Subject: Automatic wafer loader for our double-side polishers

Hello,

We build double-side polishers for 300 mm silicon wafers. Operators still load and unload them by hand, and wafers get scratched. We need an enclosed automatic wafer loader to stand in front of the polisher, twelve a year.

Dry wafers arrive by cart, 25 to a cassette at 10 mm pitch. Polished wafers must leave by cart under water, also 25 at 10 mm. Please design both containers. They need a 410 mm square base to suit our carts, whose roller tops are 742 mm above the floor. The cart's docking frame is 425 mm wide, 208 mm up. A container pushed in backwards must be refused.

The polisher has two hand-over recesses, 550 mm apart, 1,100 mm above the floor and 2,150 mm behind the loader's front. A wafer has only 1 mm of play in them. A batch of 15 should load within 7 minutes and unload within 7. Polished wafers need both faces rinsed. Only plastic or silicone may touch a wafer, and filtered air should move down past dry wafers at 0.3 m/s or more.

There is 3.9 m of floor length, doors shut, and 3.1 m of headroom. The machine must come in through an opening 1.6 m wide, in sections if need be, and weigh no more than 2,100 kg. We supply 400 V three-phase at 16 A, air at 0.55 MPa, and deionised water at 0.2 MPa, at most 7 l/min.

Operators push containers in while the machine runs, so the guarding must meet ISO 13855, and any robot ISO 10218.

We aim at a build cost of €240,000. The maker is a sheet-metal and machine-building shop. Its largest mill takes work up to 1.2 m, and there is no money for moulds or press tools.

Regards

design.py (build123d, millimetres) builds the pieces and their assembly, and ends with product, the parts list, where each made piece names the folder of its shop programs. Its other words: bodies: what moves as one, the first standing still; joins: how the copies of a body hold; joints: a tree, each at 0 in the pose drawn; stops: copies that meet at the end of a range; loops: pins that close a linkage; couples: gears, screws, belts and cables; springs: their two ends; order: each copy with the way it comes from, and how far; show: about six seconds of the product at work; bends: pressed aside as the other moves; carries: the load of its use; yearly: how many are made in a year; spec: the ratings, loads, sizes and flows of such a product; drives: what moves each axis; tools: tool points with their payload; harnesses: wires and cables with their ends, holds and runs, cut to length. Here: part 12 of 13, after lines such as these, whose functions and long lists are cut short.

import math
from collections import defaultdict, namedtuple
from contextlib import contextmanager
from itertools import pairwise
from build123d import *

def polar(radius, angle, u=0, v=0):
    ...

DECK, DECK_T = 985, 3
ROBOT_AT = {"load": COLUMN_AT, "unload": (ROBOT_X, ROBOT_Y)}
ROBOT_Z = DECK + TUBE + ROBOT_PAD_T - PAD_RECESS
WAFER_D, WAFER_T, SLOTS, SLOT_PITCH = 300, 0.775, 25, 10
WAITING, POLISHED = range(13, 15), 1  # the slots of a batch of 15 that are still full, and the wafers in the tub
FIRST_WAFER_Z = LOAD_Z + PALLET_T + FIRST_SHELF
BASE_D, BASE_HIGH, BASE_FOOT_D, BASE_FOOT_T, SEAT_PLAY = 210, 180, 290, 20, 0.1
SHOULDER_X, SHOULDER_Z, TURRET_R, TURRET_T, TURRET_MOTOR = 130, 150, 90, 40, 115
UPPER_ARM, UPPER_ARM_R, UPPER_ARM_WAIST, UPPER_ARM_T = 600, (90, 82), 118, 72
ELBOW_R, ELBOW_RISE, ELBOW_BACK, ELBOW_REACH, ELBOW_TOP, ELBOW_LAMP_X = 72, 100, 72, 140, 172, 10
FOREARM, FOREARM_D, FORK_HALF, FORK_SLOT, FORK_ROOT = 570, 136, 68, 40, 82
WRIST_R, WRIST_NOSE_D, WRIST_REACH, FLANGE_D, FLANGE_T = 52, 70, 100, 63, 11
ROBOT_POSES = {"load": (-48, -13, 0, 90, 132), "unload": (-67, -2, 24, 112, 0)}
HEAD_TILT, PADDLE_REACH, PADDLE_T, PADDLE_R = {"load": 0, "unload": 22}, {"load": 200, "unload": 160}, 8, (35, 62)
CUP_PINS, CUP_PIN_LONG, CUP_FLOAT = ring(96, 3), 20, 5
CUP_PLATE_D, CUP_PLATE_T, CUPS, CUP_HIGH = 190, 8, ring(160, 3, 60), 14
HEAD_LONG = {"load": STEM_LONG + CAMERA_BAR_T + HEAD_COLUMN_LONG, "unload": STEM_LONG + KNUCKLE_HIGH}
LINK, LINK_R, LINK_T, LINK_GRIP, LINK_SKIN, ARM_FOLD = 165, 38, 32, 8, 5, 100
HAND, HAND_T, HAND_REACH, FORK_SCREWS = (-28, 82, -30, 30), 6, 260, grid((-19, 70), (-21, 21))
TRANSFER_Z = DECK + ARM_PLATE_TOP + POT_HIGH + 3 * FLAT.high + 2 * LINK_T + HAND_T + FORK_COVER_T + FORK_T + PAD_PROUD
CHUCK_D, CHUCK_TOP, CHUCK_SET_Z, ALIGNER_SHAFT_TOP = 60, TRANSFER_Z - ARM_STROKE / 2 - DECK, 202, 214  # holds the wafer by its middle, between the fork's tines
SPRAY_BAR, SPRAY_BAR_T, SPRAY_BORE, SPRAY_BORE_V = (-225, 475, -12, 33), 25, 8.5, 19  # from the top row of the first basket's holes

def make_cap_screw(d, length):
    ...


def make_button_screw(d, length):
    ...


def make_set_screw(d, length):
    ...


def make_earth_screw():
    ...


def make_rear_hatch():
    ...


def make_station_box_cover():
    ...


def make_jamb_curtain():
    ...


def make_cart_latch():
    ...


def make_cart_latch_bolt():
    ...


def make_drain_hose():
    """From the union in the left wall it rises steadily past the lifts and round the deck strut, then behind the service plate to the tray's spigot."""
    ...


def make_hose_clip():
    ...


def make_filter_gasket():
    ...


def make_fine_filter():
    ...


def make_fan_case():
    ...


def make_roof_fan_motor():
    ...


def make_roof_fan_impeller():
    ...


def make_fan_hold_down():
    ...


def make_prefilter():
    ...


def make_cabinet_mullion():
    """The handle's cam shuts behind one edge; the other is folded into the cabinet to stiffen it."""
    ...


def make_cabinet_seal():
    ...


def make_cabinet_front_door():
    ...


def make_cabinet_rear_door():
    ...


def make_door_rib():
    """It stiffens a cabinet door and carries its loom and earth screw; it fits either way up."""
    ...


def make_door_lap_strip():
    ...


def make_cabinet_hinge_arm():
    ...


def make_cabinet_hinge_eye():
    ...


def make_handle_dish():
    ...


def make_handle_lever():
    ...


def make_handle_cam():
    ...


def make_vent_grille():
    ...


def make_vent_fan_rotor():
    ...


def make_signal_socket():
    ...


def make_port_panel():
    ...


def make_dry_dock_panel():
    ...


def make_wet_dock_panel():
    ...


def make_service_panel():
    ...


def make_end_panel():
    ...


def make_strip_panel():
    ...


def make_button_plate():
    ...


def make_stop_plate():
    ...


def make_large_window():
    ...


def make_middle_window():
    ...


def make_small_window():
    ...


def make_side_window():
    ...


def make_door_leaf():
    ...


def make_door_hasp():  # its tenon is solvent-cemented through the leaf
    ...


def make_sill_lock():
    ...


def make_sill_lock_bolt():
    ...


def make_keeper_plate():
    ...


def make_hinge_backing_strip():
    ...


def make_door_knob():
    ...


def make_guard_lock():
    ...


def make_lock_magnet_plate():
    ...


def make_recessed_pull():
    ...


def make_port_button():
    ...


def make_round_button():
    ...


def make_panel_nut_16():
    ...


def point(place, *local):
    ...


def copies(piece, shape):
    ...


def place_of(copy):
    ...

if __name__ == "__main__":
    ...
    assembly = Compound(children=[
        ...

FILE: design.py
        *copies("Signal socket", make_signal_socket()),  # Signal socket
        *copies("Polisher safety socket", make_signal_socket()),  # Polisher safety socket
        *copies("Pendant socket", make_signal_socket()),  # Pendant socket
        *copies("Earth screw", make_earth_screw()),  # Earth screw
        *copies("Cabinet mullion", make_cabinet_mullion()),  # Cabinet mullion
        *copies("Cabinet seal", make_cabinet_seal()),  # Cabinet seal
        *copies("Cabinet front door", make_cabinet_front_door()),  # Cabinet front door
        *copies("Door rib", make_door_rib()),  # Door rib
        *copies("Cabinet hinge arm", make_cabinet_hinge_arm()),  # Cabinet hinge arm
        *copies("Cabinet hinge eye", make_cabinet_hinge_eye()),  # Cabinet hinge eye
        *copies("Vent grille", make_vent_grille()),  # Vent grille
        *copies("Vent fan rotor", make_vent_fan_rotor()),  # Vent fan rotor
        *copies("Handle dish", make_handle_dish()),  # Handle dish
        *copies("Handle lever", make_handle_lever()),  # Handle lever
        *copies("Handle cam", make_handle_cam()),  # Handle cam
        *copies("Cabinet rear door", make_cabinet_rear_door()),  # Cabinet rear door
        *copies("Door lap strip", make_door_lap_strip()),  # Door lap strip
        *copies("Red lamp", make_round_button()),  # Red lamp
        *copies("Green lamp", make_round_button()),  # Green lamp
        *copies("Station box cover", make_station_box_cover()),  # Station box cover
        *copies("Sill lock", make_sill_lock()),  # Sill lock
        *copies("Sill lock bolt", make_sill_lock_bolt()),  # Sill lock bolt
        *copies("Guard lock", make_guard_lock()),  # Guard lock
        *copies("Door leaf", make_door_leaf()),  # Door leaf
        *copies("Door hasp", make_door_hasp()),  # Door hasp
        *copies("Hinge backing strip", make_hinge_backing_strip()),  # Hinge backing strip
        *copies("Keeper plate", make_keeper_plate()),  # Keeper plate
        *copies("Lock magnet plate", make_lock_magnet_plate()),  # Lock magnet plate
        *copies("Door knob", make_door_knob()),  # Door knob
        *copies("Port panel", make_port_panel()),  # Port panel
        *copies("Jamb curtain", make_jamb_curtain()),  # Jamb curtain
        *copies("Rear hatch", make_rear_hatch()),  # Rear hatch
        *copies("Strip panel", make_strip_panel()),  # Strip panel
        *copies("Dry dock panel", make_dry_dock_panel()),  # Dry dock panel
        *copies("Recessed pull", make_recessed_pull()),  # Recessed pull
        *copies("Wet dock panel", make_wet_dock_panel()),  # Wet dock panel
        *copies("Service panel", make_service_panel()),  # Service panel
        *copies("End panel", make_end_panel()),  # End panel
        *copies("Button plate", make_button_plate()),  # Button plate
        *copies("Amber port button", make_port_button()),  # Amber port button
        *copies("Panel nut 16", make_panel_nut_16()),  # Panel nut 16
        *copies("Green port button", make_port_button()),  # Green port button
        *copies("Red port button", make_port_button()),  # Red port button
        *copies("Stop plate", make_stop_plate()),  # Stop plate
        *copies("Large window", make_large_window()),  # Large window
        *copies("Middle window", make_middle_window()),  # Middle window
        *copies("Small window", make_small_window()),  # Small window
        *copies("Side window", make_side_window()),  # Side window
        *copies("Cart latch", make_cart_latch()),  # Cart latch
        *copies("Cart latch bolt", make_cart_latch_bolt()),  # Cart latch bolt
        *copies("Drain hose", make_drain_hose()),  # Drain hose
        *copies("Hose clip", make_hose_clip()),  # Hose clip
        *copies("Filter gasket", make_filter_gasket()),  # Filter gasket
        *copies("Fine filter", make_fine_filter()),  # Fine filter
        *copies("Fan case", make_fan_case()),  # Fan case
        *copies("Roof fan motor", make_roof_fan_motor()),  # Roof fan motor
        *copies("Roof fan impeller", make_roof_fan_impeller()),  # Roof fan impeller
        *copies("Fan hold-down", make_fan_hold_down()),  # Fan hold-down
        *copies("Prefilter", make_prefilter()),  # Prefilter
        *copies("Button screw M4x6", make_button_screw(4, 6)),  # Button screw M4x6
        *copies("Button screw M4x8", make_button_screw(4, 8)),  # Button screw M4x8
        *copies("Button screw M4x16", make_button_screw(4, 16)),  # Button screw M4x16
        *copies("Button screw M5x10", make_button_screw(5, 10)),  # Button screw M5x10
        *copies("Button screw M5x25", make_button_screw(5, 25)),  # Button screw M5x25
        *copies("Cap screw M3x12", make_cap_screw(3, 12)),  # Cap screw M3x12
        *copies("Cap screw M4x12", make_cap_screw(4, 12)),  # Cap screw M4x12
        *copies("Cap screw M4x16", make_cap_screw(4, 16)),  # Cap screw M4x16
        *copies("Cap screw M4x25", make_cap_screw(4, 25)),  # Cap screw M4x25
        *copies("Cap screw M5x16", make_cap_screw(5, 16)),  # Cap screw M5x16
        *copies("Cap screw M5x20", make_cap_screw(5, 20)),  # Cap screw M5x20
        *copies("Cap screw M5x45", make_cap_screw(5, 45)),  # Cap screw M5x45
        *copies("Cap screw M5x80", make_cap_screw(5, 80)),  # Cap screw M5x80
        *copies("Cap screw M6x16", make_cap_screw(6, 16)),  # Cap screw M6x16
        *copies("Cap screw M6x20", make_cap_screw(6, 20)),  # Cap screw M6x20
        *copies("Cap screw M6x25", make_cap_screw(6, 25)),  # Cap screw M6x25
        *copies("Cap screw M6x30", make_cap_screw(6, 30)),  # Cap screw M6x30
        *copies("Cap screw M8x25", make_cap_screw(8, 25)),  # Cap screw M8x25
        *copies("Cap screw M8x30", make_cap_screw(8, 30)),  # Cap screw M8x30
        *copies("Cap screw M12x40", make_cap_screw(12, 40)),  # Cap screw M12x40
        *copies("Panel screw M4x6", make_button_screw(4, 6)),  # Panel screw M4x6
        *copies("Set screw M4x8", make_set_screw(4, 8)),  # Set screw M4x8
    ])


def robot_to(name, x, y, z, aside=0):
    """The joint values that bring the middle of a robot's cups to a point, level; an upright stem may turn its paddle aside."""
    def angles(turn, lean, pitch, down, twist):
        return turn, lean, pitch - lean, down - pitch, twist

    u, v, down = x - ROBOT_AT[name][0], y - ROBOT_AT[name][1], 90 + HEAD_TILT[name]
    reach, side = polar(PADDLE_REACH[name], aside)
    skew = math.asin(side / math.hypot(u, v))
    ahead, drop = polar(WRIST_REACH + HEAD_LONG[name], down, reach, CUP_PIN_LONG + CUP_PLATE_T + CUP_HIGH)
    out, up = math.hypot(u, v) * math.cos(skew) - ahead - SHOULDER_X, z + drop - ROBOT_Z - BASE_HIGH - SHOULDER_Z
    span, lower = math.hypot(out, up), math.hypot(FOREARM, ELBOW_RISE)
    lean = math.atan2(out, up) - math.acos((UPPER_ARM ** 2 + span ** 2 - lower ** 2) / (2 * UPPER_ARM * span))
    pitch = math.atan2(UPPER_ARM * math.cos(lean) - up, out - UPPER_ARM * math.sin(lean)) + math.atan2(ELBOW_RISE, FOREARM)
    pose = angles(*map(math.degrees, (math.atan2(v, u) + skew, lean, pitch)), down, aside)
    axes = ("waist", "shoulder", "elbow", "wrist bend", "flange")
    return {f"{name} {axis}": round(to - start, 1) for axis, start, to in zip(axes, angles(*ROBOT_POSES[name]), pose)}


def fork_to(turn, reach=None):
    """The same for the cassette arm: turned from the cassette, with its wafer that far out, or drawn in."""
    opened = ARM_FOLD - round(math.degrees(math.acos((reach - HAND_REACH) / (2 * LINK))), 1) if reach else 0
    return {"arm shoulder": turn + opened, "arm elbow": -2 * opened, "arm wrist": opened}


def flow(of, bar, inlet, outlet, d):
    """inlet, outlet: a copy, and a point in its own coordinates."""
    return {"of": of, "bar": bar, "in": point(place_of(inlet[0]), *inlet[1:]), "out": point(place_of(outlet[0]), *outlet[1:]), "bore": d}


SPRAY_INLET, PICK_LEVEL = ("Spray bar-1", SPRAY_BAR[0] + 12, SPRAY_BORE_V, SPRAY_BAR_T / 2), round(TRANSFER_Z + 5 - FIRST_WAFER_Z - WAITING[0] * SLOT_PITCH, 1)
LOAD_RECESS, UNLOAD_RECESS, CARRIER_Z = (1500, 2150), (2050, 2150), 1100  # in the polisher's carriers
RINSE_Z, ALIGNED_Z = 1180, DECK + CHUCK_TOP + 5

product = {
    "name": "EFEM wafer loader for a double-side polisher", "yearly": 12,
